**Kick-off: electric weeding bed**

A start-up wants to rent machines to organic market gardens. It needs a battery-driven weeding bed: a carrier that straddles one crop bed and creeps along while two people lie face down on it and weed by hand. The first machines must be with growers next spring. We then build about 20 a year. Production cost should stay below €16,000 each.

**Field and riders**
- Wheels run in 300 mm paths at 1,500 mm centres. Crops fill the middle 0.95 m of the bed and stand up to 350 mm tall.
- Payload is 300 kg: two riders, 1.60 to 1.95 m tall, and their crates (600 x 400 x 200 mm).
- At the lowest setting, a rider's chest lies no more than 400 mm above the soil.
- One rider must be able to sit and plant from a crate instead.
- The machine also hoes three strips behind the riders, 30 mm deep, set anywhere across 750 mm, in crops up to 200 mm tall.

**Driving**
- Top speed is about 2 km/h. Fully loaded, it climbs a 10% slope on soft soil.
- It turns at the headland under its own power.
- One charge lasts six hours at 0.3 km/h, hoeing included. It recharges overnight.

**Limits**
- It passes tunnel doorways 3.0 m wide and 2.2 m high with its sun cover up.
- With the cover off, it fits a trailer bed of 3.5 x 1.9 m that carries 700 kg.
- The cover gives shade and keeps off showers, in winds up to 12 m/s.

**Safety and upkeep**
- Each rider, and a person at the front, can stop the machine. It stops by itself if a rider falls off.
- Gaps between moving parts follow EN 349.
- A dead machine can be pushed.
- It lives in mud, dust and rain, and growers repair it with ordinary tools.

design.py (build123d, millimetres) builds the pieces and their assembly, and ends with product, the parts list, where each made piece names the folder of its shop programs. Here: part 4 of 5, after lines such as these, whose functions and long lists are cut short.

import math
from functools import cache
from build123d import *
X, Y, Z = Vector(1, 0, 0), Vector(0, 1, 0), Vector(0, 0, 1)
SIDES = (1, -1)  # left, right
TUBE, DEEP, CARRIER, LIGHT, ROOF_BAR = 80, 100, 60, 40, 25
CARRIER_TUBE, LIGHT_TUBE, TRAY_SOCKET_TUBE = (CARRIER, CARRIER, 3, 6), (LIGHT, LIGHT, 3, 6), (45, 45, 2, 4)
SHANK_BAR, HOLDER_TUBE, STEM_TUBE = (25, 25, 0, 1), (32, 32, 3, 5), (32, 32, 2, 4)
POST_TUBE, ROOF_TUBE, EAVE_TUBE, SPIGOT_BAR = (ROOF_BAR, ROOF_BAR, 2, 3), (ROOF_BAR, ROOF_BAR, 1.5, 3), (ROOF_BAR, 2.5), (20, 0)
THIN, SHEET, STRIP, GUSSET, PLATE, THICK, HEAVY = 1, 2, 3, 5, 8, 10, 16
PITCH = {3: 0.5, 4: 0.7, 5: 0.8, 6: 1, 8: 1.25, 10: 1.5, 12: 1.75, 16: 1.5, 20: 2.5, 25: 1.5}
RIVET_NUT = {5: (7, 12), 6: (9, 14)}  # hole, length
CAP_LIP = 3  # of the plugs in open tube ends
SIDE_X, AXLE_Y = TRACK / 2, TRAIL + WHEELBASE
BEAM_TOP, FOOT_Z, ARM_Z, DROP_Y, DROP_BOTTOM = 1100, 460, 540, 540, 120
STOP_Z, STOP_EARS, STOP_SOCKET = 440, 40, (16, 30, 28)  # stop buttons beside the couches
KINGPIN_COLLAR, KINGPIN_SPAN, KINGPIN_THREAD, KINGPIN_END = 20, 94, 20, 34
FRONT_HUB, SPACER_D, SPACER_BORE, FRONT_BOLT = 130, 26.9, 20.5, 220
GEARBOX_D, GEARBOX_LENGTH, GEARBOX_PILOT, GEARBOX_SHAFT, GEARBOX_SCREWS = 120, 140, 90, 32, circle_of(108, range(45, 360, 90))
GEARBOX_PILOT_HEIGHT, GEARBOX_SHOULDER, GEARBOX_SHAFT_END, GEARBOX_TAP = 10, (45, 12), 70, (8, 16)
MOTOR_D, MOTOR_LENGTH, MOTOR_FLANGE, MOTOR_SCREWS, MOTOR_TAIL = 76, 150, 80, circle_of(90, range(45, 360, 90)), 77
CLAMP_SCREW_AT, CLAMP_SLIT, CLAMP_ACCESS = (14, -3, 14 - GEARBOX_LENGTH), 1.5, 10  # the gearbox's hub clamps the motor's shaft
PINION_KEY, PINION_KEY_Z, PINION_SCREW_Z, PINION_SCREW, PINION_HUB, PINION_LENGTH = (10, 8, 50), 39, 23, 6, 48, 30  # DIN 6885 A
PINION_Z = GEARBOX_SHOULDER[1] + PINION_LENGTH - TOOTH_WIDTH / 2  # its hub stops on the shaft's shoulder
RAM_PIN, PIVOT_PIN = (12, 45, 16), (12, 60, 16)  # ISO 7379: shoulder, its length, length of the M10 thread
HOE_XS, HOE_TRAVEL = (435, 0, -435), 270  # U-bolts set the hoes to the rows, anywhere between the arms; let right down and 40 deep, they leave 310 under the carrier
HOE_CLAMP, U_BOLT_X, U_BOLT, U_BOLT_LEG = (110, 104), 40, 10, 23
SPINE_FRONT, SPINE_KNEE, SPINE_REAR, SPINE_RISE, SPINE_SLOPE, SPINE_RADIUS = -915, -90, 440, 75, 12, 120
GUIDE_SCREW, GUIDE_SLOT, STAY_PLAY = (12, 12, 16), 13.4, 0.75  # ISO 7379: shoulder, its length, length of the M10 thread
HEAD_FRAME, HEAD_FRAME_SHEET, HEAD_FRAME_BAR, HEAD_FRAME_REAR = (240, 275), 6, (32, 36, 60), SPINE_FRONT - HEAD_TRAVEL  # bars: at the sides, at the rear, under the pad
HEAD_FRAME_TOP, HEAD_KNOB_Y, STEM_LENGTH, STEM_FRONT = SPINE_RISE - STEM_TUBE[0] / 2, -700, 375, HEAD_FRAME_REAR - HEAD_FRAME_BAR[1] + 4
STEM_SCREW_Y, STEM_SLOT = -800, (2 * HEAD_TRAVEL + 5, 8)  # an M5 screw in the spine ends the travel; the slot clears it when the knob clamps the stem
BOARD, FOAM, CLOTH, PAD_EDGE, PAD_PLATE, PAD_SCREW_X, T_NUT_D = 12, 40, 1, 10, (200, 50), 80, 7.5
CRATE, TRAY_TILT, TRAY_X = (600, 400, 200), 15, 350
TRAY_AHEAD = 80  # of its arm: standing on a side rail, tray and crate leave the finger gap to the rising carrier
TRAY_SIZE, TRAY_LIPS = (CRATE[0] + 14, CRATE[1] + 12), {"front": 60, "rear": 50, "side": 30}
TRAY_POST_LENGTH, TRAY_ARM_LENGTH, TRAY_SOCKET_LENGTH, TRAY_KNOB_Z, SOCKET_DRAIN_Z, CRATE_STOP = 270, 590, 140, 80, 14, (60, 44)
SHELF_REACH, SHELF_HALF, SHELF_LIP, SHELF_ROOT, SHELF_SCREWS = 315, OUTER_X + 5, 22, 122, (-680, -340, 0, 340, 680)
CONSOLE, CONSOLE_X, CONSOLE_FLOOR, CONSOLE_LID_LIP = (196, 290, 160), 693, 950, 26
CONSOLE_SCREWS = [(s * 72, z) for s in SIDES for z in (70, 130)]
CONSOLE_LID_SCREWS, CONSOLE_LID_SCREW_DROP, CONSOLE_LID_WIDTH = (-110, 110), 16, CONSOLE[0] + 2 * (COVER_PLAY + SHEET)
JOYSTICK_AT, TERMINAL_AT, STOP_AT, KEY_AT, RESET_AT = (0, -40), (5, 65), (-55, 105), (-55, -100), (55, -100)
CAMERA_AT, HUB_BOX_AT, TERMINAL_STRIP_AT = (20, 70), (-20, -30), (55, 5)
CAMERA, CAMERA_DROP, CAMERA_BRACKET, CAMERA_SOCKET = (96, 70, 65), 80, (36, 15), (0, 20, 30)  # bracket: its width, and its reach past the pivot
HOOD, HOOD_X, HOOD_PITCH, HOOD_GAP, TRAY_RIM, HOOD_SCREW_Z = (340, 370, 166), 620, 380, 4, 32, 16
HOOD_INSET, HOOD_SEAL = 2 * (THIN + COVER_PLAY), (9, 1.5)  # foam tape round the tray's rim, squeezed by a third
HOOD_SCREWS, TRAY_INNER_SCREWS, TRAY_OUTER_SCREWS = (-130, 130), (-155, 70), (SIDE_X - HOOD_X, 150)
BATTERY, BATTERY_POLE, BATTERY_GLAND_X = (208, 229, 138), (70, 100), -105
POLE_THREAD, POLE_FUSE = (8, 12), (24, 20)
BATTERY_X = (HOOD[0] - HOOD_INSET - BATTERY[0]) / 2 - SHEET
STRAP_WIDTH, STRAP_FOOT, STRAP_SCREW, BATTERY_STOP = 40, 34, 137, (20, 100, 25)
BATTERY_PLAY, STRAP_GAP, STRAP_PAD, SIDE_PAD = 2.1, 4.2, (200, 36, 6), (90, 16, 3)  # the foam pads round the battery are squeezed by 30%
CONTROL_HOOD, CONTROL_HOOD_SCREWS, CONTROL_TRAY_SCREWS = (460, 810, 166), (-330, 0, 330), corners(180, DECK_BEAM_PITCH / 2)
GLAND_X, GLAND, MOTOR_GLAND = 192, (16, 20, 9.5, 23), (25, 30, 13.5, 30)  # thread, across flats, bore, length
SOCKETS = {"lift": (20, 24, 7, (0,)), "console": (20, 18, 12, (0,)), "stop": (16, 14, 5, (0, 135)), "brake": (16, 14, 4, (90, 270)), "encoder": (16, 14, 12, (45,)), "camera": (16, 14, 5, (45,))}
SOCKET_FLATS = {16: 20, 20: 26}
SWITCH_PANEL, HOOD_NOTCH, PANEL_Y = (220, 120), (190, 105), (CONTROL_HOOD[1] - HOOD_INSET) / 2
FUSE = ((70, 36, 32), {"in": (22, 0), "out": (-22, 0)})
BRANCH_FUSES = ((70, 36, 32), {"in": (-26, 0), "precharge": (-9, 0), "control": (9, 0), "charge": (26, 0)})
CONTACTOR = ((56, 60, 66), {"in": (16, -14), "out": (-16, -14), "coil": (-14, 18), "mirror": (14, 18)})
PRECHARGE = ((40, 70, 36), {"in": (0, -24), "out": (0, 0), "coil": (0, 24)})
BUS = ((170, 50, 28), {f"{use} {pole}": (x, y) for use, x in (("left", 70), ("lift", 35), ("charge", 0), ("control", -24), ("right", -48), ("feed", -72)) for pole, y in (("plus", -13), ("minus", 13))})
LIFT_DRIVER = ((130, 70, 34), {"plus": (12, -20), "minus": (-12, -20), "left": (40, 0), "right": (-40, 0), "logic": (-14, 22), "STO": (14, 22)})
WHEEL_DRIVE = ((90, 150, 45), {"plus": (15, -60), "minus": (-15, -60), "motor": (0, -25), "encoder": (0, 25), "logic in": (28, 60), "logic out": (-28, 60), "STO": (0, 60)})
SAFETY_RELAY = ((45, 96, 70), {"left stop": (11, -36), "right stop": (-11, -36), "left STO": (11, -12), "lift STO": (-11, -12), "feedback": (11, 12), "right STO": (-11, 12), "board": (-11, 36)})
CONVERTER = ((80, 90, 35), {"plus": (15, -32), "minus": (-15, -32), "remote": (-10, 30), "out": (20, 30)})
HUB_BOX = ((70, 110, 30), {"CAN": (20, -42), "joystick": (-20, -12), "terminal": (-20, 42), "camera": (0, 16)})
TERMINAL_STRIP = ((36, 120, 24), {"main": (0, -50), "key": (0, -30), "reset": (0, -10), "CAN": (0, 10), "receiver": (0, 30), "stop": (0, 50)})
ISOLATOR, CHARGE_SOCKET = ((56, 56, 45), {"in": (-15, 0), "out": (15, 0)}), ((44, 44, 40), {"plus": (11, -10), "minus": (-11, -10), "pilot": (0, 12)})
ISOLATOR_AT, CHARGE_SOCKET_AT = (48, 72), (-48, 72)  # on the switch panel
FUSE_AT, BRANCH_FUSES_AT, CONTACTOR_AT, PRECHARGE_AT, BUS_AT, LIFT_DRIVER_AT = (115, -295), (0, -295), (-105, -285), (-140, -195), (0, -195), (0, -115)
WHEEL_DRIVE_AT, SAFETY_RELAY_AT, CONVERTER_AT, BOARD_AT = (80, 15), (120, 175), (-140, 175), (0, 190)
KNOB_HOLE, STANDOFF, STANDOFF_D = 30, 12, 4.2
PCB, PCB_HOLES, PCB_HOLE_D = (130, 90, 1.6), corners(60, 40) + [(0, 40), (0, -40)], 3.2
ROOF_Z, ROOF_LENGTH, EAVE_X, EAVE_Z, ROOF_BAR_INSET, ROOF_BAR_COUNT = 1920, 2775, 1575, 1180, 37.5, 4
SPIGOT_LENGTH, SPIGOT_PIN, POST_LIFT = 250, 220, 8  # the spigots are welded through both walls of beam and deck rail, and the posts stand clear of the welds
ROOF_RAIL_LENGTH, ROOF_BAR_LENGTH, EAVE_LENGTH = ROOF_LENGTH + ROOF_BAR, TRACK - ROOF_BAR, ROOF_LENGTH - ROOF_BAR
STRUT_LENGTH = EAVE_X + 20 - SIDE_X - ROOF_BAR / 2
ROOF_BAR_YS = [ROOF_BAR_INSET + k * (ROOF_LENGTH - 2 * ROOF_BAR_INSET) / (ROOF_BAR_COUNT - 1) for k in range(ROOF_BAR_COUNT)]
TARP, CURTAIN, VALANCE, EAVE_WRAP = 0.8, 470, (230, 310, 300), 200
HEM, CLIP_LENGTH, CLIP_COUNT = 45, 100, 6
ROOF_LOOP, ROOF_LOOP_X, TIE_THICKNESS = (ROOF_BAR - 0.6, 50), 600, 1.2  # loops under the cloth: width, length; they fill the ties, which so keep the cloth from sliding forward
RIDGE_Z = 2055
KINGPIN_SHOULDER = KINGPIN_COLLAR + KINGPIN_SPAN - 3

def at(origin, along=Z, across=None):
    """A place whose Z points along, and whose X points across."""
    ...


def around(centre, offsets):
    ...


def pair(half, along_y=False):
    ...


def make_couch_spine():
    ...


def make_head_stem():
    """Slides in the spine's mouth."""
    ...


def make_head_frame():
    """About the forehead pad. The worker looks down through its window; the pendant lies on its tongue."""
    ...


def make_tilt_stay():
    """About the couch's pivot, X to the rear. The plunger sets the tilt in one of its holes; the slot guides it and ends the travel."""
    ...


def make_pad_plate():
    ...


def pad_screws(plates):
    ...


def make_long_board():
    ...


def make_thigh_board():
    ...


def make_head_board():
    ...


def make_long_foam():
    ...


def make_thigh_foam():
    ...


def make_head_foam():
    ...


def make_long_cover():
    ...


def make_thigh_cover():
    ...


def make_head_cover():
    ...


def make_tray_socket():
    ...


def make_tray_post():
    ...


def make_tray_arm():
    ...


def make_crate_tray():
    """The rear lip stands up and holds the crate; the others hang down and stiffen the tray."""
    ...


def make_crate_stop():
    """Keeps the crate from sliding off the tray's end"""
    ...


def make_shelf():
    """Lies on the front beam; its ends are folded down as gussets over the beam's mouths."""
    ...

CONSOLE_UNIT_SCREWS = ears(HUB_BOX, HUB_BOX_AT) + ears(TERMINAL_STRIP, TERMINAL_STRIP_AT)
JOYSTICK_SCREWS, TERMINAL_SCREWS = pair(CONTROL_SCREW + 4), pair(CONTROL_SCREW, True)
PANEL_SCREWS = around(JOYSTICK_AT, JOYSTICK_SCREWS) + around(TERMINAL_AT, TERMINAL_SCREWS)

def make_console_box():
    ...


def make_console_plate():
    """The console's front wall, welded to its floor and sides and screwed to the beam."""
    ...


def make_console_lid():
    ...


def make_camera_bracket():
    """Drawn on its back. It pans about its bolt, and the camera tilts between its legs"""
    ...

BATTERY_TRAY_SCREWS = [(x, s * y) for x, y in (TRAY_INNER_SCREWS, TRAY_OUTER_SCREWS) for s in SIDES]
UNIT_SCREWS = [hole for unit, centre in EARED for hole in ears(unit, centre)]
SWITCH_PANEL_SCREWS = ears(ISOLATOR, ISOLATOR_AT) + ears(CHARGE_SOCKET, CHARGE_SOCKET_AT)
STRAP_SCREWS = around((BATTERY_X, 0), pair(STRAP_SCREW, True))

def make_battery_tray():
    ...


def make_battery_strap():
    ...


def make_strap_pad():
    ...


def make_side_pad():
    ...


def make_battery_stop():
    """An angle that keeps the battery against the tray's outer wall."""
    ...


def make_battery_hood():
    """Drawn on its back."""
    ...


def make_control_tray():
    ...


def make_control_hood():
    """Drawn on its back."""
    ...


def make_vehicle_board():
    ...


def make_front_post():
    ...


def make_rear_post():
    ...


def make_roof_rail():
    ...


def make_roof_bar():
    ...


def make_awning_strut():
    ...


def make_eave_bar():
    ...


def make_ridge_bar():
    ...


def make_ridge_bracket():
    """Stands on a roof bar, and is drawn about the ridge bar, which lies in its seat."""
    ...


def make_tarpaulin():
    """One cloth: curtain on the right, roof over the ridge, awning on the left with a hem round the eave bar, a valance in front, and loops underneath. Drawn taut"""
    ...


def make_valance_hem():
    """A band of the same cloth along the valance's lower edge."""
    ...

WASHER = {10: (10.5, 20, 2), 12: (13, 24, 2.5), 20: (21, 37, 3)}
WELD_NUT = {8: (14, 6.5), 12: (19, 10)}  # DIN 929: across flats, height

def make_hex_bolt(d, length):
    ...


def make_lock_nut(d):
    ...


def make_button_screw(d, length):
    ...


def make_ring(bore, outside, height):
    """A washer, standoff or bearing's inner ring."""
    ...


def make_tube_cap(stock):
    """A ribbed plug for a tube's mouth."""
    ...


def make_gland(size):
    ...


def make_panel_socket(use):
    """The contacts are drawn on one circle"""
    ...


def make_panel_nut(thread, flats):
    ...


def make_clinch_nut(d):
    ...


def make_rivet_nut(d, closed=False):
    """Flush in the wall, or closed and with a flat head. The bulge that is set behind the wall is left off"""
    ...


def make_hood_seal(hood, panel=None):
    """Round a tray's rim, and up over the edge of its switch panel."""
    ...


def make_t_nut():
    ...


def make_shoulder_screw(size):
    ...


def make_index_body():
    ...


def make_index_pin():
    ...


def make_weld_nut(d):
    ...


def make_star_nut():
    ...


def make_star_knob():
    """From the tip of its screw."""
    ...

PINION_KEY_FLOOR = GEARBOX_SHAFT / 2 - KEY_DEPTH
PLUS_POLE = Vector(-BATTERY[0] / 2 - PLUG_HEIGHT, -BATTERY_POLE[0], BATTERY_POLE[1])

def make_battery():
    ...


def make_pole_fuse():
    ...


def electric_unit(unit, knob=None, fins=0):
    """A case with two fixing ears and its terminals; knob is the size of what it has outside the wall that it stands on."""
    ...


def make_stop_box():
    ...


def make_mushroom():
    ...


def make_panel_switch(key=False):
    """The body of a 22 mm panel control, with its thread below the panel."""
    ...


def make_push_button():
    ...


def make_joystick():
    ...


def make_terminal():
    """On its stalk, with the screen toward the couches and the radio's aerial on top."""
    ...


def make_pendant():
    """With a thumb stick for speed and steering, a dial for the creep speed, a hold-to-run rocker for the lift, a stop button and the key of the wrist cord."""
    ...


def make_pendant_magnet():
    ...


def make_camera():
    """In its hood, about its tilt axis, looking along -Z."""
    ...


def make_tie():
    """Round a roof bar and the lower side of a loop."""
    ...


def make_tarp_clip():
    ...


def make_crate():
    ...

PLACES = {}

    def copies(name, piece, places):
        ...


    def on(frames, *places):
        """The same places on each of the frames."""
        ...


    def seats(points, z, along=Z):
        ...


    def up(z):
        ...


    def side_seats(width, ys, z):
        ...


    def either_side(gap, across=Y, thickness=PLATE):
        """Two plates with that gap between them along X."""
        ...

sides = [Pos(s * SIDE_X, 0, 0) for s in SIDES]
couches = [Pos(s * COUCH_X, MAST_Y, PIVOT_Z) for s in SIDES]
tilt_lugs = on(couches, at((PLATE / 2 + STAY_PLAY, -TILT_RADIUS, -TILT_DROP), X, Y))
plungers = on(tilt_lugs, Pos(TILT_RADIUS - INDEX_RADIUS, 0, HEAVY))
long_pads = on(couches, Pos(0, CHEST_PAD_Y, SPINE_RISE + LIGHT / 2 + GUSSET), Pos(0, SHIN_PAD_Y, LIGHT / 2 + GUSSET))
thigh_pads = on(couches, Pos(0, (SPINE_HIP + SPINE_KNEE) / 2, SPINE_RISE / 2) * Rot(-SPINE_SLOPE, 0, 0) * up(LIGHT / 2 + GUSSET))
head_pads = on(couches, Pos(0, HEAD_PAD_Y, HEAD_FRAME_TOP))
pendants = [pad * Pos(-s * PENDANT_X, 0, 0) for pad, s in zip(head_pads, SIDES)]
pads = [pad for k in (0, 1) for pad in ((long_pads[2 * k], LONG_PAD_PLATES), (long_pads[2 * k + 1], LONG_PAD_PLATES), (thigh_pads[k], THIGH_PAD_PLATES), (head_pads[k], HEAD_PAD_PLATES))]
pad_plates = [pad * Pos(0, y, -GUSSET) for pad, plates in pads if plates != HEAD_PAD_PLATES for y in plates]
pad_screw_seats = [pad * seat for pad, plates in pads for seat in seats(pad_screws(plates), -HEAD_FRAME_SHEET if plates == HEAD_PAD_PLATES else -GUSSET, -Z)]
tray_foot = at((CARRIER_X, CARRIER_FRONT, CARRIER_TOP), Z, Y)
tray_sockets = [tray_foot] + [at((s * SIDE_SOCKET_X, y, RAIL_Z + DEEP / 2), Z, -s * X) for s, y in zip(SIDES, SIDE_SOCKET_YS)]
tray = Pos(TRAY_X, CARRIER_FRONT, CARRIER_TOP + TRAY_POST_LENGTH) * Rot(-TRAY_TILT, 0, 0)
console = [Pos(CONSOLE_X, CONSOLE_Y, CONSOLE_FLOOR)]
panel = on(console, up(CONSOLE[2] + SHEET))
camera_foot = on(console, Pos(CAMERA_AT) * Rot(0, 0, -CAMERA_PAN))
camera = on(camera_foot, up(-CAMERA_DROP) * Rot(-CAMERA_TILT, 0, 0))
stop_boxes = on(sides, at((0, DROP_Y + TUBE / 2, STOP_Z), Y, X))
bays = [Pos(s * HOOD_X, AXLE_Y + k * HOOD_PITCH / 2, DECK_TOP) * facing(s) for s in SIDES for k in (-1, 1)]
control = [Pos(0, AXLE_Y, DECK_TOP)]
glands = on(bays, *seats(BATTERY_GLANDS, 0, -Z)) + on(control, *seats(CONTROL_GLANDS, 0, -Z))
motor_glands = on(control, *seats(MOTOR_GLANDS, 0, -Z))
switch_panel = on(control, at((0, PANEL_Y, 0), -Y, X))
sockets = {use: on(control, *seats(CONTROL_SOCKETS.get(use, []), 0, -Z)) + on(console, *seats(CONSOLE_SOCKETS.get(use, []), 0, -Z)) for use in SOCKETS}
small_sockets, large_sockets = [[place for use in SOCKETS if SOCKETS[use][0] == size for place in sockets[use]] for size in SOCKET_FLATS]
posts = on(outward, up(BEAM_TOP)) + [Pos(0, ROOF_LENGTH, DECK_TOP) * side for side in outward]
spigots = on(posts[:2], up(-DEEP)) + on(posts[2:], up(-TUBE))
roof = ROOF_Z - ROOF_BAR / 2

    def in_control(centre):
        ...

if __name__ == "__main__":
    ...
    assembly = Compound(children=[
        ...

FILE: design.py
        *copies("Tilt washer", make_ring(*WASHER[12]), on(tilt_lugs, up(-GUIDE_SCREW[1]))),  # Tilt washer
        *copies("Tilt bolt", make_shoulder_screw(GUIDE_SCREW), on(tilt_lugs, at((0, 0, -GUIDE_SCREW[1]), -Z))),  # Tilt bolt
        *copies("Index plunger", make_index_body(), plungers),  # Index plunger
        *copies("Index pin", make_index_pin(), plungers),  # Index pin
        *copies("Couch spine", make_couch_spine(), couches),  # Couch spine
        *copies("Spine cap", make_tube_cap(LIGHT_TUBE), on(couches, at((0, SPINE_REAR, 0), Y, X))),  # Spine cap
        *copies("Spine nut", make_weld_nut(8), on(couches, at((0, HEAD_KNOB_Y, SPINE_RISE - LIGHT / 2), -Z))),  # Spine nut
        *copies("Head knob", make_star_knob(), on(couches, at((0, HEAD_KNOB_Y, HEAD_FRAME_TOP), -Z))),  # Head knob
        *copies("Stem screw", make_button_screw(5, 8), on(couches, at((LIGHT / 2, STEM_SCREW_Y, SPINE_RISE), X))),  # Stem screw
        *copies("Head stem", make_head_stem(), on(couches, at((0, STEM_FRONT, SPINE_RISE), Y, X))),  # Head stem
        *copies("Stem cap", make_tube_cap(STEM_TUBE), on(couches, at((0, STEM_FRONT, SPINE_RISE), -Y, X))),  # Stem cap
        *copies("Head frame", make_head_frame(), [pad * at((0, 0, -HEAD_FRAME_SHEET * (s < 0)), -s * Z, -s * X) for pad, s in zip(head_pads, SIDES)]),  # Head frame
        *copies("Pendant", make_pendant(), pendants),  # Pendant
        *copies("Pendant magnet", make_pendant_magnet(), pendants),  # Pendant magnet
        *copies("Tilt stay", make_tilt_stay(), on(couches, at((-PLATE / 2, 0, 0), X, Y))),  # Tilt stay
        *copies("Pad plate", make_pad_plate(), pad_plates),  # Pad plate
        *copies("Pad screw", make_button_screw(6, 16), pad_screw_seats),  # Pad screw
        *copies("T-nut", make_t_nut(), [pad * seat for pad, plates in pads for seat in seats(pad_screws(plates), BOARD)]),  # T-nut
        *copies("Long board", make_long_board(), long_pads),  # Long board
        *copies("Long foam", make_long_foam(), on(long_pads, up(BOARD))),  # Long foam
        *copies("Long cover", make_long_cover(), long_pads),  # Long cover
        *copies("Thigh board", make_thigh_board(), thigh_pads),  # Thigh board
        *copies("Thigh foam", make_thigh_foam(), on(thigh_pads, up(BOARD))),  # Thigh foam
        *copies("Thigh cover", make_thigh_cover(), thigh_pads),  # Thigh cover
        *copies("Head board", make_head_board(), head_pads),  # Head board
        *copies("Head foam", make_head_foam(), on(head_pads, up(BOARD))),  # Head foam
        *copies("Head cover", make_head_cover(), head_pads),  # Head cover
        *copies("Tray socket", make_tray_socket(), tray_sockets),  # Tray socket
        *copies("Socket cap", make_tube_cap(TRAY_SOCKET_TUBE), on(tray_sockets[1:], up(TRAY_SOCKET_LENGTH))),  # Socket cap
        *copies("Tray post", make_tray_post(), [tray_foot]),  # Tray post
        *copies("Socket nut", make_weld_nut(8), on(tray_sockets, at((-TRAY_SOCKET_TUBE[0] / 2, 0, TRAY_KNOB_Z), -X))),  # Socket nut
        *copies("Tray knob", make_star_knob(), [tray_foot * at((-LIGHT / 2, 0, TRAY_KNOB_Z), -X)]),  # Tray knob
        *copies("Tray arm", make_tray_arm(), [tray * at((-TRAY_ARM_LENGTH / 2, 0, LIGHT / 2), X, Y)]),  # Tray arm
        *copies("Crate tray", make_crate_tray(), [tray * Pos(0, -TRAY_AHEAD, LIGHT)]),  # Crate tray
        *copies("Crate stop", make_crate_stop(), on([tray * Pos(0, -TRAY_AHEAD, LIGHT)], *either_side(TRAY_SIZE[0], thickness=SHEET))),  # Crate stop
        *copies("Crate", make_crate(), [tray * Pos(0, (TRAY_SIZE[1] - CRATE[1]) / 2 - SHEET - TRAY_AHEAD, LIGHT + SHEET)]),  # Crate

        *copies("Shelf", make_shelf(), [up(BEAM_TOP)]),  # Shelf
        *copies("Beam nut", make_rivet_nut(6), seats([(x, 0) for x in SHELF_SCREWS], BEAM_TOP) + on(console, *[at((x, -CONSOLE[1] / 2, z), Y) for x, z in CONSOLE_SCREWS])),  # Beam nut
        *copies("Shelf screw", make_button_screw(6, 16), seats([(x, 0) for x in SHELF_SCREWS], BEAM_TOP + STRIP)),  # Shelf screw
        *copies("Console box", make_console_box(), console),  # Console box
        *copies("Console plate", make_console_plate(), on(console, at((0, GUSSET - CONSOLE[1] / 2, 0), -Y, X))),  # Console plate
        *copies("Console hub nut", make_clinch_nut(4), on(console, *seats(CONSOLE_UNIT_SCREWS, 0, -Z))),  # Console hub nut
        *copies("Console nut", make_rivet_nut(5, closed=True), on(panel, *side_seats(CONSOLE[0], CONSOLE_LID_SCREWS, -CONSOLE_LID_SCREW_DROP))),  # Console nut
        *copies("Console screw", make_button_screw(6, 16), on(console, *[at((x, GUSSET - CONSOLE[1] / 2, z), Y) for x, z in CONSOLE_SCREWS])),  # Console screw
        *copies("Console lid", make_console_lid(), on(panel, up(-SHEET))),  # Console lid
        *copies("Console lid screw", make_button_screw(5, 12), on(panel, *side_seats(CONSOLE_LID_WIDTH, CONSOLE_LID_SCREWS, -CONSOLE_LID_SCREW_DROP))),  # Console lid screw
        *copies("Joystick", make_joystick(), on(panel, Pos(JOYSTICK_AT))),  # Joystick
        *copies("Terminal", make_terminal(), on(panel, Pos(TERMINAL_AT))),  # Terminal
        *copies("Panel screw", make_button_screw(4, 8), on(panel, *seats(PANEL_SCREWS, -SHEET, -Z))),  # Panel screw
        *copies("Key switch", make_panel_switch(key=True), on(panel, Pos(KEY_AT))),  # Key switch
        *copies("Reset button", make_push_button(), on(panel, Pos(RESET_AT))),  # Reset button
        *copies("Console stop", make_panel_switch(), on(panel, Pos(STOP_AT))),  # Console stop
        *copies("Console mushroom", make_mushroom(), on(panel, Pos(*STOP_AT, 8))),  # Console mushroom
        *copies("Panel nut", make_panel_nut(22, 28), on(panel, *seats([KEY_AT, STOP_AT, RESET_AT], -SHEET, -Z))),  # Panel nut
        *copies("Console hub", electric_unit(HUB_BOX), on(console, Pos(*HUB_BOX_AT, SHEET))),  # Console hub
        *copies("Terminal strip", electric_unit(TERMINAL_STRIP), on(console, Pos(*TERMINAL_STRIP_AT, SHEET))),  # Terminal strip
        *copies("Console hub screw", make_button_screw(4, 8), on(console, *seats(CONSOLE_UNIT_SCREWS, SHEET + 3))),  # Console hub screw
        *copies("Camera bracket", make_camera_bracket(), on(camera_foot, at((0, 0, 0), -Z, X))),  # Camera bracket
        *copies("Pan bolt", make_hex_bolt(8, 20), on(camera_foot, up(SHEET))),  # Pan bolt
        *copies("Pan nut", make_lock_nut(8), on(camera_foot, at((0, 0, -STRIP), -Z))),  # Pan nut
        *copies("Camera", make_camera(), camera),  # Camera
        *copies("Camera screw", make_button_screw(6, 12), on(camera, *side_seats(CAMERA[0] + 2 * STRIP, [0], 0))),  # Camera screw
        *copies("Couch stop", make_stop_box(), stop_boxes),  # Couch stop
        *copies("Couch mushroom", make_mushroom(), on(stop_boxes, up(48))),  # Couch mushroom
        *copies("Drop nut", make_rivet_nut(5), on(stop_boxes, *seats(pair(STOP_EARS, True), 0))),  # Drop nut
        *copies("Stop screw", make_button_screw(5, 16), on(stop_boxes, *seats(pair(STOP_EARS, True), 3))),  # Stop screw

        *copies("Deck nut", make_rivet_nut(6), on(bays, *seats(BATTERY_TRAY_SCREWS, 0)) + on(control, *seats(CONTROL_TRAY_SCREWS, 0))),  # Deck nut
        *copies("Battery tray", make_battery_tray(), bays),  # Battery tray
        *copies("Battery tray nut", make_rivet_nut(5, closed=True), on(bays, *side_seats(HOOD[0] - HOOD_INSET, HOOD_SCREWS, HOOD_SCREW_Z))),  # Battery tray nut
        *copies("Strap nut", make_clinch_nut(5), on(bays, *seats(STRAP_SCREWS, 0, -Z))),  # Strap nut
        *copies("Battery hood seal", make_hood_seal(HOOD), bays),  # Battery hood seal
        *copies("Battery stop", make_battery_stop(), on(bays, Pos(BATTERY_X - BATTERY[0] / 2 - BATTERY_PLAY, 0, SHEET))),  # Battery stop
        *copies("Battery tray screw", make_button_screw(6, 16), on(bays, *seats(BATTERY_TRAY_SCREWS, SHEET))),  # Battery tray screw
        *copies("Battery", make_battery(), on(bays, Pos(BATTERY_X, 0, SHEET))),  # Battery
        *copies("Pole fuse", make_pole_fuse(), on(bays, Pos(BATTERY_X, 0, SHEET) * at(PLUS_POLE, -X, Y))),  # Pole fuse
        *copies("Battery strap", make_battery_strap(), on(bays, at((BATTERY_X, 0, SHEET), Z, Y))),  # Battery strap
        *copies("Strap pad", make_strap_pad(), on(bays, at((BATTERY_X, 0, SHEET + BATTERY[2] + STRAP_GAP), -Z, Y))),  # Strap pad
        *copies("Leg pad", make_side_pad(), on(bays, *[at((BATTERY_X, s * (BATTERY[1] / 2 + BATTERY_PLAY), SHEET + BATTERY[2] / 2), -s * Y, Z) for s in SIDES])),  # Leg pad
        *copies("Stop pad", make_side_pad(), on(bays, at((BATTERY_X - BATTERY[0] / 2 - BATTERY_PLAY, 0, SHEET + BATTERY_STOP[2] - SIDE_PAD[1] / 2 - 1), X, Y))),  # Stop pad
        *copies("Strap screw", make_button_screw(5, 8), on(bays, *seats(STRAP_SCREWS, 2 * SHEET))),  # Strap screw
        *copies("Battery hood", make_battery_hood(), on(bays, at((0, 0, HOOD_GAP + HOOD[2]), -Z, X))),  # Battery hood
        *copies("Battery hood screw", make_button_screw(5, 12), on(bays, *side_seats(HOOD[0], HOOD_SCREWS, HOOD_SCREW_Z))),  # Battery hood screw
        *copies("Control tray", make_control_tray(), control),  # Control tray
        *copies("Control tray nut", make_rivet_nut(5, closed=True), on(control, *side_seats(CONTROL_HOOD[0] - HOOD_INSET, CONTROL_HOOD_SCREWS, HOOD_SCREW_Z))),  # Control tray nut
        *copies("Control hood seal", make_hood_seal(CONTROL_HOOD, SWITCH_PANEL), control),  # Control hood seal
        *copies("Control tray screw", make_button_screw(6, 16), on(control, *seats(CONTROL_TRAY_SCREWS, SHEET))),  # Control tray screw
        *copies("Gland", make_gland(GLAND), glands),  # Gland
        *copies("Lift socket", make_panel_socket("lift"), sockets["lift"]),  # Lift socket
        *copies("Console socket", make_panel_socket("console"), sockets["console"]),  # Console socket
        *copies("Stop socket", make_panel_socket("stop"), sockets["stop"]),  # Stop socket
        *copies("Brake socket", make_panel_socket("brake"), sockets["brake"]),  # Brake socket
        *copies("Encoder socket", make_panel_socket("encoder"), sockets["encoder"]),  # Encoder socket
        *copies("Camera socket", make_panel_socket("camera"), sockets["camera"]),  # Camera socket
        *copies("Gland nut", make_panel_nut(GLAND[0], 22), on(glands + small_sockets, at((0, 0, -SHEET), -Z))),  # Gland nut
        *copies("Socket lock nut", make_panel_nut(20, SOCKET_FLATS[20]), on(large_sockets, at((0, 0, -SHEET), -Z))),  # Socket lock nut
        *copies("Motor gland", make_gland(MOTOR_GLAND), motor_glands),  # Motor gland
        *copies("Motor gland nut", make_panel_nut(MOTOR_GLAND[0], 32), on(motor_glands, at((0, 0, -SHEET), -Z))),  # Motor gland nut
        *copies("Isolator", electric_unit(ISOLATOR, knob=(28, 10, 24)), on(switch_panel, Pos(*ISOLATOR_AT, SHEET))),  # Isolator
        *copies("Fuse", electric_unit(FUSE), in_control(FUSE_AT)),  # Fuse
        *copies("Branch fuses", electric_unit(BRANCH_FUSES), in_control(BRANCH_FUSES_AT)),  # Branch fuses
        *copies("Contactor", electric_unit(CONTACTOR), in_control(CONTACTOR_AT)),  # Contactor
        *copies("Precharge relay", electric_unit(PRECHARGE), in_control(PRECHARGE_AT)),  # Precharge relay
        *copies("Bus block", electric_unit(BUS), in_control(BUS_AT)),  # Bus block
        *copies("Lift driver", electric_unit(LIFT_DRIVER, fins=2), in_control(LIFT_DRIVER_AT)),  # Lift driver
        *copies("Wheel drive", electric_unit(WHEEL_DRIVE, fins=7), [in_control((s * WHEEL_DRIVE_AT[0], WHEEL_DRIVE_AT[1]))[0] for s in SIDES]),  # Wheel drive
        *copies("Safety relay", electric_unit(SAFETY_RELAY), in_control(SAFETY_RELAY_AT)),  # Safety relay
        *copies("Converter", electric_unit(CONVERTER, fins=3), in_control(CONVERTER_AT)),  # Converter
        *copies("Charge socket", electric_unit(CHARGE_SOCKET, knob=(28, 28, 10)), on(switch_panel, Pos(*CHARGE_SOCKET_AT, SHEET))),  # Charge socket
        *copies("Unit nut", make_clinch_nut(4), on(control, *seats(UNIT_SCREWS, 0, -Z)) + on(switch_panel, *seats(SWITCH_PANEL_SCREWS, 0, -Z))),  # Unit nut
        *copies("Unit screw", make_button_screw(4, 8), on(control, *seats(UNIT_SCREWS, SHEET + 3)) + on(switch_panel, *seats(SWITCH_PANEL_SCREWS, SHEET + 3))),  # Unit screw
        *copies("Standoff", make_ring(3, STANDOFF_D, STANDOFF), on(control, *seats(around(BOARD_AT, PCB_HOLES), 0))),  # Standoff

        *copies("Vehicle board", make_vehicle_board(), on(control, Pos(*BOARD_AT, STANDOFF))),  # Vehicle board
        *copies("Board screw", make_button_screw(3, 6), on(control, *seats(around(BOARD_AT, PCB_HOLES), STANDOFF + PCB[2]))),  # Board screw
        *copies("Control hood", make_control_hood(), on(control, at((0, 0, HOOD_GAP + CONTROL_HOOD[2]), -Z, X))),  # Control hood
        *copies("Control hood screw", make_button_screw(5, 12), on(control, *side_seats(CONTROL_HOOD[0], CONTROL_HOOD_SCREWS, HOOD_SCREW_Z))),  # Control hood screw

        *copies("Front post", make_front_post(), on(posts[:2], up(POST_LIFT))),  # Front post
        *copies("Rear post", make_rear_post(), on(posts[2:], up(POST_LIFT))),  # Rear post
        *copies("Post bolt", make_hex_bolt(8, 40), on(spigots, at((ROOF_BAR / 2, 0, SPIGOT_PIN), X))),  # Post bolt
        *copies("Post knob", make_star_nut(), on(spigots[:2], at((-ROOF_BAR / 2, 0, SPIGOT_PIN), -X))),  # Post knob
        *copies("Post nut", make_lock_nut(8), on(spigots[2:], at((-ROOF_BAR / 2, 0, SPIGOT_PIN), -X))),  # Post nut
        *copies("Roof rail", make_roof_rail(), on(sides, at((0, -ROOF_BAR / 2, roof), Y, X))),  # Roof rail
        *copies("Roof bar", make_roof_bar(), [at((-ROOF_BAR_LENGTH / 2, y, roof), X, Y) for y in ROOF_BAR_YS]),  # Roof bar
        *copies("Awning strut", make_awning_strut(), [at((SIDE_X + ROOF_BAR / 2, y, EAVE_Z), X, Y) for y in (0, ROOF_LENGTH)]),  # Awning strut
        *copies("Eave bar", make_eave_bar(), [at((EAVE_X, ROOF_BAR / 2, EAVE_Z), Y, X)]),  # Eave bar
        *copies("Ridge bracket", make_ridge_bracket(), [at((0, y + GUSSET / 2, RIDGE_Z), -Y, X) for y in ROOF_BAR_YS]),  # Ridge bracket
        *copies("Ridge bar", make_ridge_bar(), [at((0, -ROOF_BAR / 2, RIDGE_Z), Y, X)]),  # Ridge bar
        *copies("Ridge cap", make_tube_cap(EAVE_TUBE), [at((0, -ROOF_BAR / 2, RIDGE_Z), -Y, X), at((0, ROOF_LENGTH + ROOF_BAR / 2, RIDGE_Z), Y, X)]),  # Ridge cap
        *copies("Roof rail cap", make_tube_cap(ROOF_TUBE), on(sides, at((0, -ROOF_BAR / 2, roof), -Y, X), at((0, ROOF_LENGTH + ROOF_BAR / 2, roof), Y, X))),  # Roof rail cap
        *copies("Strut cap", make_tube_cap(POST_TUBE), [at((SIDE_X + ROOF_BAR / 2 + STRUT_LENGTH, y, EAVE_Z), X, Y) for y in (0, ROOF_LENGTH)]),  # Strut cap
        *copies("Tarpaulin", make_tarpaulin(), [up(ROOF_Z)]),  # Tarpaulin
        *copies("Valance hem", make_valance_hem(), [at((-SIDE_X, -ROOF_BAR / 2 - CAP_LIP - TARP, ROOF_Z + TARP), -Y, X)]),  # Valance hem
        *copies("Tie", make_tie(), [at((s * ROOF_LOOP_X, y, roof + TARP / 2), X, Y) for y in ROOF_BAR_YS for s in SIDES]),  # Tie
        *copies("Tarp clip", make_tarp_clip(), [at((EAVE_X, 70 + k * (ROOF_LENGTH - 140) / (CLIP_COUNT - 1), EAVE_Z), -Y, X) for k in range(CLIP_COUNT)]),  # Tarp clip
    ])

    GREEN, PURPLE, DARK, WHITE, ZINC = "#1b7350 paint", "#74296f paint", "#2b2d33 paint", "#f0f0ea paint", "zinc steel"
    BLACK, S235, S355, DC01, C45, ALLOY = "black plastic", "mild steel S235", "structural steel S355", "steel DC01", "steel C45", "alloy steel 42CrMo4"
    HANDS = ("left", "right")

    def made(material, finish, *names, folder=None, **words):
        return {name: {"folder": folder or name.lower().replace(" ", "_"), "material": material, "finish": finish, **words} for name in names}

    def standard(size, *names):
        return {name: {"bought": size, **({"finish": ZINC} if size.startswith("ISO") else {})} for name in names}

    def bought(name, sold_as, material, finish, grams, **words):
        return {name: {"bought": sold_as, "material": material, "finish": finish, "grams": grams, **words}}

    def thread(d, start, end, male=False, pitch=None):
        return {"male": male, "d": d, "pitch": pitch or PITCH[d], "from": list(start), "to": list(end)}

    def tapped(points, d, z0, z1):
        return [thread(d, (x, y, z0), (x, y, z1)) for x, y in points]

    def rivet_nuts(d, form, grams, *names):
        threads = tapped([(0, 0)], d, 1 - d, -RIVET_NUT[d][1])
        return {name: bought(name, f"blind rivet nut M{d}, knurled, {form}", "steel", ZINC, grams, threads=threads)[name] for name in names}

    def weld_nuts(d, grams, *names):
        return {name: bought(name, f"weld nut DIN 929 M{d}", "steel", PURPLE, grams, threads=tapped([(0, 0)], d, 0, WELD_NUT[d][1]))[name] for name in names}

    def shoulder_screw(name, size, grams):
        return bought(name, f"shoulder screw ISO 7379 {size[0]} x {size[1]}, M10", "steel", ZINC, grams, threads=[thread(10, (0, 0, -size[1]), (0, 0, -sum(size[1:])), True)])

    def panel_socket(use, sold_as, grams):
        size = SOCKETS[use][0]
        return bought(f"{use.title()} socket", f"{sold_as}, IP67, with a thread M{size}x1.5", "brass", "steel", grams, threads=[thread(size, (0, 0, 0), (0, 0, -9), True, 1.5)])

    def every(*names):
        return [f"{name}-{k + 1}" for name in names for k in range(len(PLACES[name]))]

    def half(k, *names):
        """The copies on the left (0) or the right (1)."""
        return [copy for name in names for copy in every(name)[k * len(PLACES[name]) // 2:(k + 1) * len(PLACES[name]) // 2]]

    def joined(how, some, others):
        """Each copy of the longer list with its share of the shorter."""
        some, others = [every(group) if isinstance(group, str) else group for group in (some, others)]
        count = max(len(some), len(others))
        return [[some[k * len(some) // count], others[k * len(others) // count], how] for k in range(count)]

    def put(what, way=None, travel=60):
        return {"put": every(what) if isinstance(what, str) else what, **({"from": list(way), "travel": travel} if way else {})}

    def put_round(what, *moves):
        """The way in has corners; the moves lead out from its place."""
        return {"put": every(what) if isinstance(what, str) else what, "path": [list(move) for move in moves]}

    def group(name, *steps):
        return {"group": name, "steps": list(steps)}

    def each(what, ways, travel=60):
        """A step for each copy; the ways repeat."""
        return [put([copy], ways[k % len(ways)], travel) for k, copy in enumerate(every(what) if isinstance(what, str) else what)]

    def axially(what, travel=20):
        """Each copy comes along its own axis; those that lie the same way go in one step."""
        ways = {}
        for copy in every(what) if isinstance(what, str) else what:
            name, number = copy.rsplit("-", 1)
            ways.setdefault(tuple(round(v, 6) + 0 for v in Plane(PLACES[name][int(number) - 1]).z_dir), []).append(copy)
        return [put(alike, way, travel) for way, alike in ways.items()]

    MOTOR = "brushless motor 48 V 750 W 3000 rpm IP65, with 24 V spring-applied brake, its latching hand release with an NC switch, and 1024-line encoder"
    GEARBOX = "planetary gearbox 50:1, size 120, 200 N m, shaft 32 x 58 in tapered roller bearings for 6 kN radial at mid-shaft"
    RAM = "linear actuator 48 V 5 A, 4 kN, stroke 400, self-locking, with Hall feedback and end switches"
    SEAL_TAPE = "self-adhesive closed-cell EPDM foam tape 9 x 1.5"
    RADIO = "safety radio control pendant IP65, with stop button, wrist cord, pot magnet and its own cell"
    PLUNGER = "indexing plunger M16x1.5, hardened pin 8, with its own spring"
    FRONT_WHEEL, REAR_WHEEL = "implement wheel 16x6-8, ribbed, with a hub for 6204 bearings", "traction wheel 150/75-15, lugged, 5 x 112"
    COUCH_STOP, CONSOLE_STOP = "emergency stop in an IP66 box, 2 NC, 24 V", "emergency stop 22 mm, 2 NC, 24 V"
    TAPER, BALL, STAR_KNOB, UV_TIE = "tapered roller bearing 30206", "ball bearing 6207-2RS C3", "star knob 40 with a steel screw M8x16", "cable tie 7.6 x 450, UV-proof"
    panel_thread = [thread(22, (0, 0, 0), (0, 0, -14), True, 1.5)]

    pieces = {
        **made(S235, GREEN, "Front beam", "Leg", "Front arm", "Drop", "Riser", "Crush tube", "Deck rail", "Deck beam", "Deck bearer", "Stay", "Drive mount"),
        **made(S355, GREEN, "Leg foot"), **made(S355, GREEN, "Frame flange", folder="flange"), **made(S355, PURPLE, "Rail flange", folder="flange"),
        **made(S235, PURPLE, "Side rail", "Sleeve", "Hoe holder", "Couch spine", "Head stem", "Tray socket", "Tray post", "Tray arm", "Inner foot board", "Outer foot board"),
        **made(S355, PURPLE, "Carrier link", "Cross tube", "Side tube", "Toolbar", "Toolbar arm"),
        **made(S355, PURPLE, "Mast yoke", "Yoke web", "Actuator yoke", "Link yoke", "Knee plate", "Pad plate", "Console plate", "Tilt lug", "Tilt stay", "Fork crown", "Fork cheek"),
        **made(S355, PURPLE, "Mast socket", "Hoe clamp", "Hoe cheek", "Hoe ear", "Head frame"),
        **made(ALLOY, GREEN, "Spigot"), **made(ALLOY, PURPLE, "Kingpin", threads=[thread(KINGPIN_THREAD, (0, 0, KINGPIN_SHOULDER + KINGPIN_END), (0, 0, KINGPIN_SHOULDER + 4), True)]),
        **made(S355, PURPLE, "Foot lug", "Top lug", "Pivot lug", folder="lug"),
        **made(S235, PURPLE, "Shelf"), **made(DC01, PURPLE, "Crate tray", "Crate stop", "Console box", "Console lid", "Battery tray", "Battery stop", "Battery hood"),
        **made(DC01, DARK, "Control tray", "Control hood"), **made(DC01, ZINC, "Battery strap"),
        **made(S355, DARK, "Drive plate", "Case rib", "Jack lug", "Hub plate"), **made(S235, DARK, "Case band", "Case lid", "Lid post", "Motor post", "Camera bracket"),
        **made(S355, ZINC, "Swivel housing", "Axle housing", "Motor plate", "Hoe shank", "Hoe foot"), **made(S235, ZINC, "Hub spacer", "Fork spacer", "Sprocket spacer", "Axle washer"),
        **made(C45, "blackened steel", "Axle"), **made(C45, ZINC, "Wheel hub"), **made(ALLOY, "chrome", "Mast"), **made("wear steel 450 HB", ZINC, "Hoe sweep"),
        **made(S355, WHITE, "Scraper arm", "Scraper blade"), **made("acetal (POM)", BLACK, "Guide bush"), **made("rubber NBR", "black rubber", "Case gasket"), **made("rubber EPDM", "black rubber", "Gearbox collar"),
        **made("plywood", "plywood", "Long board", "Thigh board", "Head board"), **made("foam", "grey foam", "Long foam", "Thigh foam", "Head foam", "Strap pad"), **made("foam", "grey foam", "Leg pad", "Stop pad", folder="side_pad"),
        **made("fabric", "#27356b fabric", "Long cover", "Thigh cover", "Head cover"), **made("fabric", "#f6f6f4 fabric", "Tarpaulin", "Valance hem"),
        **made(S355, "#b4b8bd paint", "Front post", "Rear post", "Roof rail", "Roof bar", "Awning strut", "Eave bar", "Ridge bracket", "Ridge bar"), **made("FR4", "green plastic", "Vehicle board"),

        **standard("ISO4017 M12x35", "Flange bolt"), **standard("ISO4017 M12x30", "Axle screw"), **standard("ISO4017 M12x25", "Wheel bolt"),
        **standard("ISO4017 M8x60", "Jack screw"), **standard("ISO4017 M8x20", "Pan bolt"), **standard("ISO4017 M6x25", "Shear bolt"), **standard("ISO4017 M10x25", "Swivel bolt"),
        **standard("ISO4017 M10x30", "Tension bolt", "Hoe pivot bolt"), **standard("ISO4017 M10x80", "Mast bolt"),
        **standard("ISO4017 M10x110", "Scraper bolt"), **standard("ISO4017 M8x40", "Post bolt"), **standard("ISO4017 M8x16", "Hoe bolt"),
        **standard("ISO4017 M6x16", "Lid screw"), **standard("ISO4762 M12x35", "Mount screw"),
        **standard("ISO4762 M8x20", "Housing screw", "Gearbox screw"), **standard("ISO4762 M6x20", "Motor screw"), **standard("ISO4762 M5x12", "Hub clamp screw"), **standard("ISO4026 M6x6", "Pinion screw"),
        **standard("ISO7380 M6x16", "Pad screw", "Shelf screw", "Console screw", "Battery tray screw", "Control tray screw"),
        **standard("ISO7380 M5x12", "Console lid screw", "Battery hood screw", "Control hood screw"), **standard("ISO7380 M5x8", "Bush screw", "Strap screw", "Stem screw"),
        **standard("ISO7380 M8x12", "Sweep screw"), **standard("ISO7380 M6x12", "Camera screw"), **standard("ISO7380 M5x16", "Stop screw"),
        **standard("ISO7380 M4x8", "Panel screw", "Console hub screw", "Unit screw"), **standard("ISO7380 M3x6", "Board screw"),
        **standard("ISO7040 M20", "Kingpin nut", "Front axle nut"), **standard("ISO7040 M12", "Mount nut"), **standard("ISO4032 M8", "Jack nut"),
        **standard("ISO7040 M10", "Scraper nut", "Mast nut", "Actuator nut", "Pivot nut", "U-bolt nut", "Hoe pivot nut"), **standard("ISO7040 M8", "Post nut", "Pan nut"), **standard("ISO7040 M6", "Shear nut"),
        **standard("ISO7089 M20", "Kingpin washer"), **standard("ISO7089 M10", "Tension washer", "Scraper washer"), **standard("ISO7089 M12", "Tilt washer", "Flange washer", "Actuator washer", "Pivot washer"),
        **standard("BEARING 6204", "Wheel bearing outer", "Wheel bearing inner"), **standard(f"STANDOFF M3x{STANDOFF}", "Standoff"),
        **standard("CLINCH M5", "Strap nut"), **standard("CLINCH M4", "Unit nut", "Console hub nut"),

        **bought("Front axle bolt", "hexagon bolt with a plain shank, ISO 4014 M20 x 220", "steel", ZINC, 610, threads=[thread(20, (0, 0, -FRONT_BOLT), (0, 0, 65 - FRONT_BOLT), True)]),
        **bought("Swivel cup", TAPER, "steel", "steel", 80), **bought("Swivel cone", TAPER, "steel", "steel", 150),
        **bought("Axle bearing outer", BALL, "steel", "steel", 200), **bought("Axle bearing inner", BALL, "steel", "steel", 90),
        **bought("Swivel seal", "shaft seal DIN 3760 45x62x7", "rubber NBR", "black rubber", 15), **bought("Axle seal", "shaft seal DIN 3760 50x72x8", "rubber NBR", "black rubber", 22),
        **bought("Axle key", "parallel key DIN 6885 B 10x8x36", "steel", "steel", 23), **bought("Pinion key", "parallel key DIN 6885 A 10x8x50", "steel", "steel", 30),
        **bought("Front tyre", FRONT_WHEEL, "rubber", "black rubber", 3000), **bought("Front rim", FRONT_WHEEL, "steel", "#6d7280 paint", 2900),
        **bought("Rear tyre", REAR_WHEEL, "rubber", "#3c3a3a rubber", 8000), **bought("Rear rim", REAR_WHEEL, "steel", "#d4d7de paint", 7000),
        **bought("Sprocket", "sprocket 10B-1, 45 teeth, bore 35 with two keyways", "steel", "steel", 3300), **bought("Chain", "roller chain 10B-1, 74 links", "steel", "blackened steel", 1100),
        **bought("Pinion", "sprocket 10B-1, 13 teeth, bore 32 with keyway", "steel", "steel", 320, threads=[thread(6, (0, PINION_HUB / 2, PINION_SCREW_Z - PINION_Z), (0, PINION_KEY_FLOOR + PINION_KEY[1], PINION_SCREW_Z - PINION_Z))]),
        **bought("Gearbox housing", GEARBOX, "steel", DARK, 5300, threads=tapped(GEARBOX_SCREWS, GEARBOX_TAP[0], 0, -GEARBOX_TAP[1]) + tapped(MOTOR_SCREWS, 6, -GEARBOX_LENGTH, 14 - GEARBOX_LENGTH)),
        **bought("Gearbox output", GEARBOX, "steel", "steel", 2400), **bought("Gearbox plug", "blanking plug for a 10 hole", "LDPE", BLACK, 1),
        **bought("Gearbox input", GEARBOX, "steel", "steel", 1200, threads=[thread(5, Vector(CLAMP_SCREW_AT) + Y * (3 + CLAMP_SLIT / 2), Vector(CLAMP_SCREW_AT) + Y * 16)]),
        **bought("Motor stator", MOTOR, "aluminium", DARK, 2400), **bought("Motor rotor", MOTOR, "steel", "steel", 1200), **bought("Motor cowl", MOTOR, "aluminium", DARK, 160),
        **bought("Brake body", MOTOR, "steel", ZINC, 650), **bought("Brake disc", MOTOR, "steel", "blackened steel", 50), **bought("Encoder", MOTOR, "plastic", BLACK, 60), **bought("Brake lever", MOTOR, "steel", ZINC, 90),
        **bought("Lift actuator", RAM, "aluminium", DARK, 4400), **bought("Lift rod", RAM, "stainless steel", "chrome", 1200),
        **shoulder_screw("Tilt bolt", GUIDE_SCREW, 36), **shoulder_screw("Actuator bolt", RAM_PIN, 65), **shoulder_screw("Pivot bolt", PIVOT_PIN, 78),
        **bought("Flange pin", "spring pin ISO 8752 10 x 20", "spring steel", ZINC, 8), **bought("Shank pin", "spring pin ISO 8752 6 x 36", "spring steel", ZINC, 5),
        **bought("U-bolt", "square U-bolt M10 for a 60 tube", "steel", ZINC, 145,
                 threads=[thread(U_BOLT, (0, -CARRIER / 2 - U_BOLT_LEG, s * (CARRIER + U_BOLT) / 2), (0, -CARRIER / 4, s * (CARRIER + U_BOLT) / 2), True) for s in SIDES]),
        **bought("Wiper", "rod wiper 50x60x7/10", "rubber NBR", "black rubber", 8), **bought("Inspection plug", "blind grommet for a 40 hole", "rubber NBR", "black rubber", 10),
        **bought("Index plunger", PLUNGER, "stainless steel", "steel", 36, threads=[thread(16, (0, 0, 0), (0, 0, -HEAVY), True)]), **bought("Index pin", PLUNGER, "stainless steel", BLACK, 40),
        **weld_nuts(8, 6, "Socket nut", "Hoe nut", "Spine nut"), **weld_nuts(12, 14, "Flange nut"), **bought("Post knob", "star knob 50 with a brass bush M8", "plastic", BLACK, 30, threads=tapped([(0, 0)], 8, 0, 20)),
        **{name: bought(name, STAR_KNOB, "plastic", BLACK, 26, threads=[thread(8, (0, 0, 0), (0, 0, 16), True)])[name] for name in ("Tray knob", "Head knob")},
        **rivet_nuts(6, "flush", 4, "Beam nut", "Deck nut"), **rivet_nuts(5, "flush", 2, "Drop nut"),
        **rivet_nuts(5, "closed, with a flat head", 4, "Console nut", "Battery tray nut", "Control tray nut"),
        **bought("Battery hood seal", SEAL_TAPE, "foam", "grey foam", 4), **bought("Control hood seal", SEAL_TAPE, "foam", "grey foam", 7),
        **bought("T-nut", "pronged T-nut M6x9", "steel", ZINC, 4, threads=tapped([(0, 0)], 6, -9, 1.5)),
        **bought("Frame cap", "ribbed tube plug 80x80", "LDPE", BLACK, 25), **bought("Carrier cap", "ribbed tube plug 60x60", "LDPE", BLACK, 14),
        **bought("Spine cap", "ribbed tube plug 40x40", "LDPE", BLACK, 7), **bought("Stem cap", "ribbed tube plug 32x32", "LDPE", BLACK, 5),
        **bought("Mast cap", "ribbed tube plug 50 round", "LDPE", BLACK, 8), **bought("Socket cap", "ribbed tube plug 45x45", "LDPE", BLACK, 8),
        **bought("Roof rail cap", "ribbed tube plug 25x25x1.5", "LDPE", BLACK, 3), **bought("Strut cap", "ribbed tube plug 25x25x2", "LDPE", BLACK, 3),
        **bought("Ridge cap", "ribbed tube plug 25 round", "LDPE", BLACK, 2),
        **bought("Shank cap", "push-on cap for a 25x25 bar", "PVC", BLACK, 4),
        **bought("Lead tie", UV_TIE, "PA6", BLACK, 5, flexible=True), **bought("Rail tie", UV_TIE, "PA6", BLACK, 5, flexible=True),
        **panel_socket("lift", "panel socket RD24, 7 poles, 250 V 10 A", 45), **panel_socket("console", "panel socket M16 to IEC 61076-2-106, 12 poles, 60 V 3 A", 35),
        **panel_socket("stop", "panel socket M12 to IEC 61076-2-101, B-coded, 5 poles, 60 V 4 A", 22), **panel_socket("brake", "panel socket M12 to IEC 61076-2-111, T-coded, 4 poles, 63 V 12 A", 22),
        **panel_socket("encoder", "panel socket M12 to IEC 61076-2-101, A-coded, 12 poles, 30 V 1.5 A", 22), **panel_socket("camera", "panel socket M12 to IEC 61076-2-101, A-coded, 5 poles, 60 V 4 A", 22),
        **bought("Socket lock nut", "gland lock nut M20x1.5", "PA6", BLACK, 3, threads=[thread(20, (0, 0, 0), (0, 0, 5), pitch=1.5)]),
        **bought("Motor gland", "cable gland M25x1.5 IP68, 11 to 17", "PA6", BLACK, 18, threads=[thread(25, (0, 0, 0), (0, 0, -9), True)]),
        **bought("Motor gland nut", "gland lock nut M25x1.5", "PA6", BLACK, 4, threads=tapped([(0, 0)], 25, 0, 5)),
        **bought("Gland", "cable gland M16x1.5 IP68, 5 to 9", "PA6", BLACK, 8, threads=[thread(16, (0, 0, 0), (0, 0, -9), True)]),
        **bought("Gland nut", "gland lock nut M16x1.5", "PA6", BLACK, 2, threads=tapped([(0, 0)], 16, 0, 5)),
        **bought("Panel nut", "panel nut M22x1.5", "PA6", BLACK, 3, threads=[thread(22, (0, 0, 0), (0, 0, 5), pitch=1.5)]),
        **bought("Key switch", "key switch 22 mm, 24 V 2 A", "plastic", BLACK, 70, threads=panel_thread), **bought("Reset button", "push button 22 mm, 1 NO, 24 V 2 A", "plastic", BLACK, 40, threads=panel_thread),
        **bought("Console stop", CONSOLE_STOP, "plastic", BLACK, 45, threads=panel_thread), **bought("Console mushroom", CONSOLE_STOP, "plastic", "#9c1c1c plastic", 15),
        **bought("Couch stop", COUCH_STOP, "plastic", "#2b2d33 plastic", 140), **bought("Couch mushroom", COUCH_STOP, "plastic", "#9c1c1c plastic", 15),
        **bought("Joystick", "two-axis Hall joystick IP67, 5 V", "plastic", BLACK, 450, threads=tapped(JOYSTICK_SCREWS, 4, 0, 8)),
        **bought("Terminal", "CAN operator terminal on a stalk, with a safety radio receiver (2 NC), 24 V 5 W", "plastic", "#2a2233 plastic", 900, threads=tapped(TERMINAL_SCREWS, 4, 0, 8)),
        **bought("Camera", "row-guidance camera IP67 with hood, CAN, 24 V 6 W", "plastic", "#1c1d3a plastic", 700, threads=[thread(6, (s * CAMERA[0] / 2, 0, 0), (s * (CAMERA[0] / 2 - 12), 0, 0)) for s in SIDES]),
        **bought("Pendant", RADIO, "plastic", "#2b2d33 plastic", 300), **bought("Pendant magnet", RADIO, "neodymium magnet", "steel", 25),
        **bought("Console hub", "CAN input module IP67, 24 V 2 W", "plastic", "grey plastic", 180), **bought("Terminal strip", "terminal block, 12 ways, 250 V 10 A", "plastic", "grey plastic", 90),
        **bought("Battery", "LiFePO4 battery 12.8 V 50 Ah IP65, with BMS protection and thermistor", "plastic", BLACK, 6000, threads=[thread(POLE_THREAD[0], PLUS_POLE, PLUS_POLE + X * POLE_THREAD[1])]),
        **bought("Pole fuse", "battery terminal fuse 80 V 80 A, M8", "plastic", "#9c1c1c plastic", 45, threads=[thread(POLE_THREAD[0], (0, 0, 0), (0, 0, 2 - POLE_THREAD[1]), True)]),
        **bought("Isolator", "battery isolator switch 60 V 150 A", "plastic", "#9c1c1c plastic", 220), **bought("Fuse", "fuse holder with fuse 80 V 60 A", "plastic", BLACK, 110),
        **bought("Branch fuses", "three-way fuse holder with fuses 80 V 2 A, 5 A and 20 A", "plastic", BLACK, 90), **bought("Precharge relay", "precharge relay 60 V 10 A with resistor 47 Ohm 50 W, coil 24 V 1 W", "aluminium", "aluminium", 120),
        **bought("Contactor", "DC contactor 60 V 100 A with mirror contact, coil 24 V 6 W", "plastic", BLACK, 430), **bought("Bus block", "two-pole distribution block 100 A, with branch fuses", "plastic", "grey plastic", 380),
        **bought("Lift driver", "dual actuator driver 48 V 2 x 8 A, synchronised, CAN, safe torque off, separate logic supply 24 V 3 W", "aluminium", "aluminium", 380),
        **bought("Wheel drive", "brushless servo drive 48 V 25 A, 50 A peak, CAN, safe torque off, separate logic supply 24 V 3 W", "aluminium", "aluminium", 750),
        **bought("Safety relay", "two-channel safety relay 24 V 6 A, with monitored reset and feedback loop", "plastic", "yellow plastic", 260), **bought("Converter", "DC converter 48 V to 24 V 100 W, common minus, with a remote-on input, 1 mA when off", "aluminium", "aluminium", 400),
        **bought("Charge socket", "charging socket 60 V 20 A IP67, with cap and an NC pilot contact that the plug opens", "plastic", BLACK, 90),
        **bought("Tie", "cable tie 4.6 x 200, UV-proof", "PA6", "white plastic", 1, flexible=True), **bought("Tarp clip", "spring clip for cloth on 25 mm tube, 100 long", "spring steel", "#2f7f66 paint", 32, flexible=True),
        **bought("Crate", "wooden vegetable crate 600x400x200", "pine", "#d9d2b4 paint", 2400, prop=True),
    }

    MOVING = {
        "wheel": ("Axle", "Axle key", "Axle bearing inner", "Wheel hub", "Sprocket spacer", "Sprocket", "Axle washer", "Axle screw", "Rear tyre", "Rear rim", "Hub plate", "Wheel bolt"),
        "pinion": ("Gearbox output", "Pinion", "Pinion key", "Pinion screw"),
        "rotor": ("Motor rotor", "Brake disc", "Gearbox input", "Hub clamp screw"),
        "fork": ("Kingpin", "Swivel cone", "Kingpin washer", "Kingpin nut", "Fork crown", "Fork cheek", "Wheel bearing inner", "Hub spacer", "Fork spacer", "Front axle bolt", "Front axle nut"),
        "front wheel": ("Front tyre", "Front rim", "Wheel bearing outer"),
        "index pin": ("Index pin",),
        "brake lever": ("Brake lever",),
        "couch": ("Couch spine", "Spine cap", "Spine nut", "Head knob", "Stem screw", "Tilt stay", "Pad plate", *[f"{pad} {layer}" for pad in ("Long", "Thigh") for layer in ("board", "foam", "cover")]),
        "head rest": ("Head stem", "Stem cap", "Head frame", "Head board", "Head foam", "Head cover", "Pendant", "Pendant magnet"),
    }
    bodies = {"frame": [], **{f"{hand} {body}": half(k, *names) for k, hand in enumerate(HANDS) for body, names in MOVING.items()}}
    bodies["carrier"] = every("Sleeve", "Guide bush", "Bush screw", "Wiper", "Actuator yoke", "Top lug", "Link yoke", "Carrier link", "Cross tube", "Side tube", "Knee plate", "Carrier cap", "Lift rod",
                              "Inner foot board", "Outer foot board", "Toolbar arm", "Toolbar",
                              "Hoe clamp", "U-bolt", "U-bolt nut", "Hoe cheek", "Hoe ear", "Hoe pivot bolt", "Hoe pivot nut", "Shear bolt", "Shear nut", "Hoe holder", "Hoe bolt", "Hoe nut",
                              "Pivot lug", "Pivot bolt", "Pivot washer", "Pivot nut", "Tilt lug", "Tilt washer", "Tilt bolt", "Index plunger", "Tray post", "Tray knob", "Tray arm", "Crate tray", "Crate stop", "Crate")
    bodies["carrier"] += ["Tray socket-1", "Socket nut-1"] + every("Actuator bolt", "Actuator washer", "Actuator nut")[1::2]
    for k, hand in enumerate(HANDS):
        for name in ("Pad screw", "T-nut"):
            bodies[f"{hand} couch"] += half(k, name)[:-2]
            bodies[f"{hand} head rest"] += half(k, name)[-2:]
    HOES = range(len(HOE_XS))

    def of_hoe(k, *names):
        return [copy for name in names for copy in every(name)[k * len(PLACES[name]) // len(HOES):(k + 1) * len(PLACES[name]) // len(HOES)]]

    bodies.update({f"hoe {k + 1}": of_hoe(k, "Hoe shank", "Shank pin", "Shank cap", "Hoe foot", "Hoe sweep", "Sweep screw") for k in HOES})
    boards = [board for k in (0, 1) for board in half(k, "Long board", "Thigh board", "Head board")]
    t_nut_boards = [board for board, (pad, plates) in zip(boards, pads) for _ in pad_screws(plates)]

    deck_tubes = [f"{tube}-{side}" for side in (1, 1, 2, 2) for tube in ("Deck bearer", "Deck bearer", "Deck rail", "Deck rail")] + [f"Deck beam-{1 + (y > 0)}" for x, y in CONTROL_TRAY_SCREWS]

    # Welds are MIG, made in jigs before the coat; kingpins and spigots are preheated, and the battery stops and the weld nuts are resistance welded.
    # Screws in tapped holes are set with thread locker. The pads' covers are stapled as well as glued. The roof loops are welded to the cloth with hot air
    joins = [
        *joined("weld", "Leg", "Front beam"), *joined("weld", "Leg foot", "Leg"), *joined("weld", "Front arm", "Leg"), *joined("weld", "Drop", "Front arm"),
        *joined("weld", every("Frame flange")[0::2], "Drop"), *joined("weld", every("Frame flange")[1::2], "Riser"),
        *joined("weld", every("Spigot")[:2], "Front beam"), *joined("weld", every("Spigot")[2:], "Deck rail"),
        *joined("weld", "Rail flange", "Side rail"), *joined("weld", "Flange nut", "Rail flange"), *joined("weld", every("Tray socket")[1:], "Side rail"),
        *joined("weld", "Mast yoke", "Side rail"), *joined("weld", "Yoke web", "Mast yoke"), *joined("weld", "Mast socket", "Mast yoke"), *joined("weld", "Foot lug", every("Mast yoke")[1::2]),
        *joined("weld", "Riser", "Deck rail"), *joined("weld", "Crush tube", "Riser"), *joined("weld", "Stay", "Riser"), *joined("weld", "Drive mount", "Stay"), *joined("weld", "Drive mount", "Deck rail"),
        *[[beam, tube, "weld"] for beam in every("Deck beam") for tube in every("Deck rail", "Deck bearer")],
        *joined("weld", "Kingpin", "Fork crown"), *joined("weld", "Fork cheek", "Fork crown"), *joined("weld", "Scraper blade", "Scraper arm"),
        *joined("weld", "Case band", "Drive plate"), *joined("weld", "Case rib", "Drive plate"), *joined("weld", "Case rib", "Case band"),
        *joined("weld", "Lid post", "Drive plate"), *joined("weld", "Motor post", "Drive plate"), *joined("weld", "Jack lug", "Drive plate"),
        *[[cross, tube, "weld"] for cross in every("Cross tube") for tube in every("Side tube")],
        *joined("weld", every("Carrier link", "Pivot lug"), ["Cross tube-2"]), *joined("weld", every("Tilt lug") + ["Tray socket-1"], ["Cross tube-1"]),
        *joined("weld", "Knee plate", "Carrier link"), *joined("weld", "Knee plate", "Side tube"), *joined("weld", "Knee plate", ["Cross tube-2"]),
        *joined("weld", "Toolbar arm", ["Cross tube-2"]), *joined("weld", "Toolbar arm", "Toolbar"), *joined("weld", "Inner foot board", "Cross tube"), *joined("weld", "Outer foot board", ["Side tube-1"]),
        *joined("weld", "Link yoke", "Carrier link"), *joined("weld", "Link yoke", "Sleeve"), *joined("weld", "Actuator yoke", "Sleeve"), *joined("weld", "Top lug", "Actuator yoke"),
        *joined("weld", "Hoe cheek", "Hoe clamp"), *joined("weld", "Hoe ear", "Hoe holder"), *joined("weld", "Hoe nut", "Hoe holder"), *joined("weld", "Hoe foot", "Hoe shank"),
        *joined("weld", "Tilt stay", "Couch spine"), *joined("weld", "Pad plate", "Couch spine"), *joined("weld", "Spine nut", "Couch spine"), *joined("weld", "Head frame", "Head stem"),
        *joined("weld", "Tray post", "Tray arm"), *joined("weld", "Crate tray", "Tray arm"), *joined("weld", "Crate stop", "Crate tray"), *joined("weld", "Socket nut", "Tray socket"),
        *joined("weld", "Console plate", "Console box"), *joined("weld", "Battery stop", "Battery tray"),
        *joined("weld", "Front post", "Roof rail"), *joined("weld", "Rear post", "Roof rail"), *[[bar, rail, "weld"] for bar in every("Roof bar") for rail in every("Roof rail")],
        *joined("weld", "Awning strut", ["Front post-1", "Rear post-1"]), *joined("weld", "Eave bar", "Awning strut"),
        *joined("weld", "Ridge bracket", "Roof bar"), *joined("weld", "Ridge bar", "Ridge bracket"),
        *joined("press", "Swivel cup", "Swivel housing"), *joined("press", every("Swivel cone")[0::2], "Kingpin"), *joined("press", "Swivel seal", "Swivel housing"), *joined("press", "Wheel bearing outer", "Front rim"),
        *joined("press", every("Axle bearing outer")[1::2], "Axle housing"), *joined("press", "Axle bearing inner", "Axle"), *joined("press", "Axle seal", "Axle housing"),
        *joined("clamp", "Gearbox input", "Motor rotor"), *joined("press", "Gearbox plug", "Gearbox housing"), *joined("press", "Gearbox collar", "Gearbox housing"),
        *joined("press", "Flange pin", "Frame flange"), *joined("press", "Flange pin", "Rail flange"), *joined("press", "Shank pin", "Hoe shank"), *joined("press", "Wiper", "Guide bush"),
        *joined("press", "Inspection plug", "Case lid"), *joined("press", "Standoff", "Control tray"), *joined("press", "T-nut", t_nut_boards),
        *joined("press", "Console hub nut", "Console box"), *joined("press", "Strap nut", "Battery tray"), *joined("press", "Unit nut", "Control tray"),
        *joined("crimp", "Console nut", "Console box"), *joined("crimp", "Battery tray nut", "Battery tray"), *joined("crimp", "Control tray nut", "Control tray"),
        *joined("glue", "Battery hood seal", "Battery tray"), *joined("glue", "Control hood seal", "Control tray"),
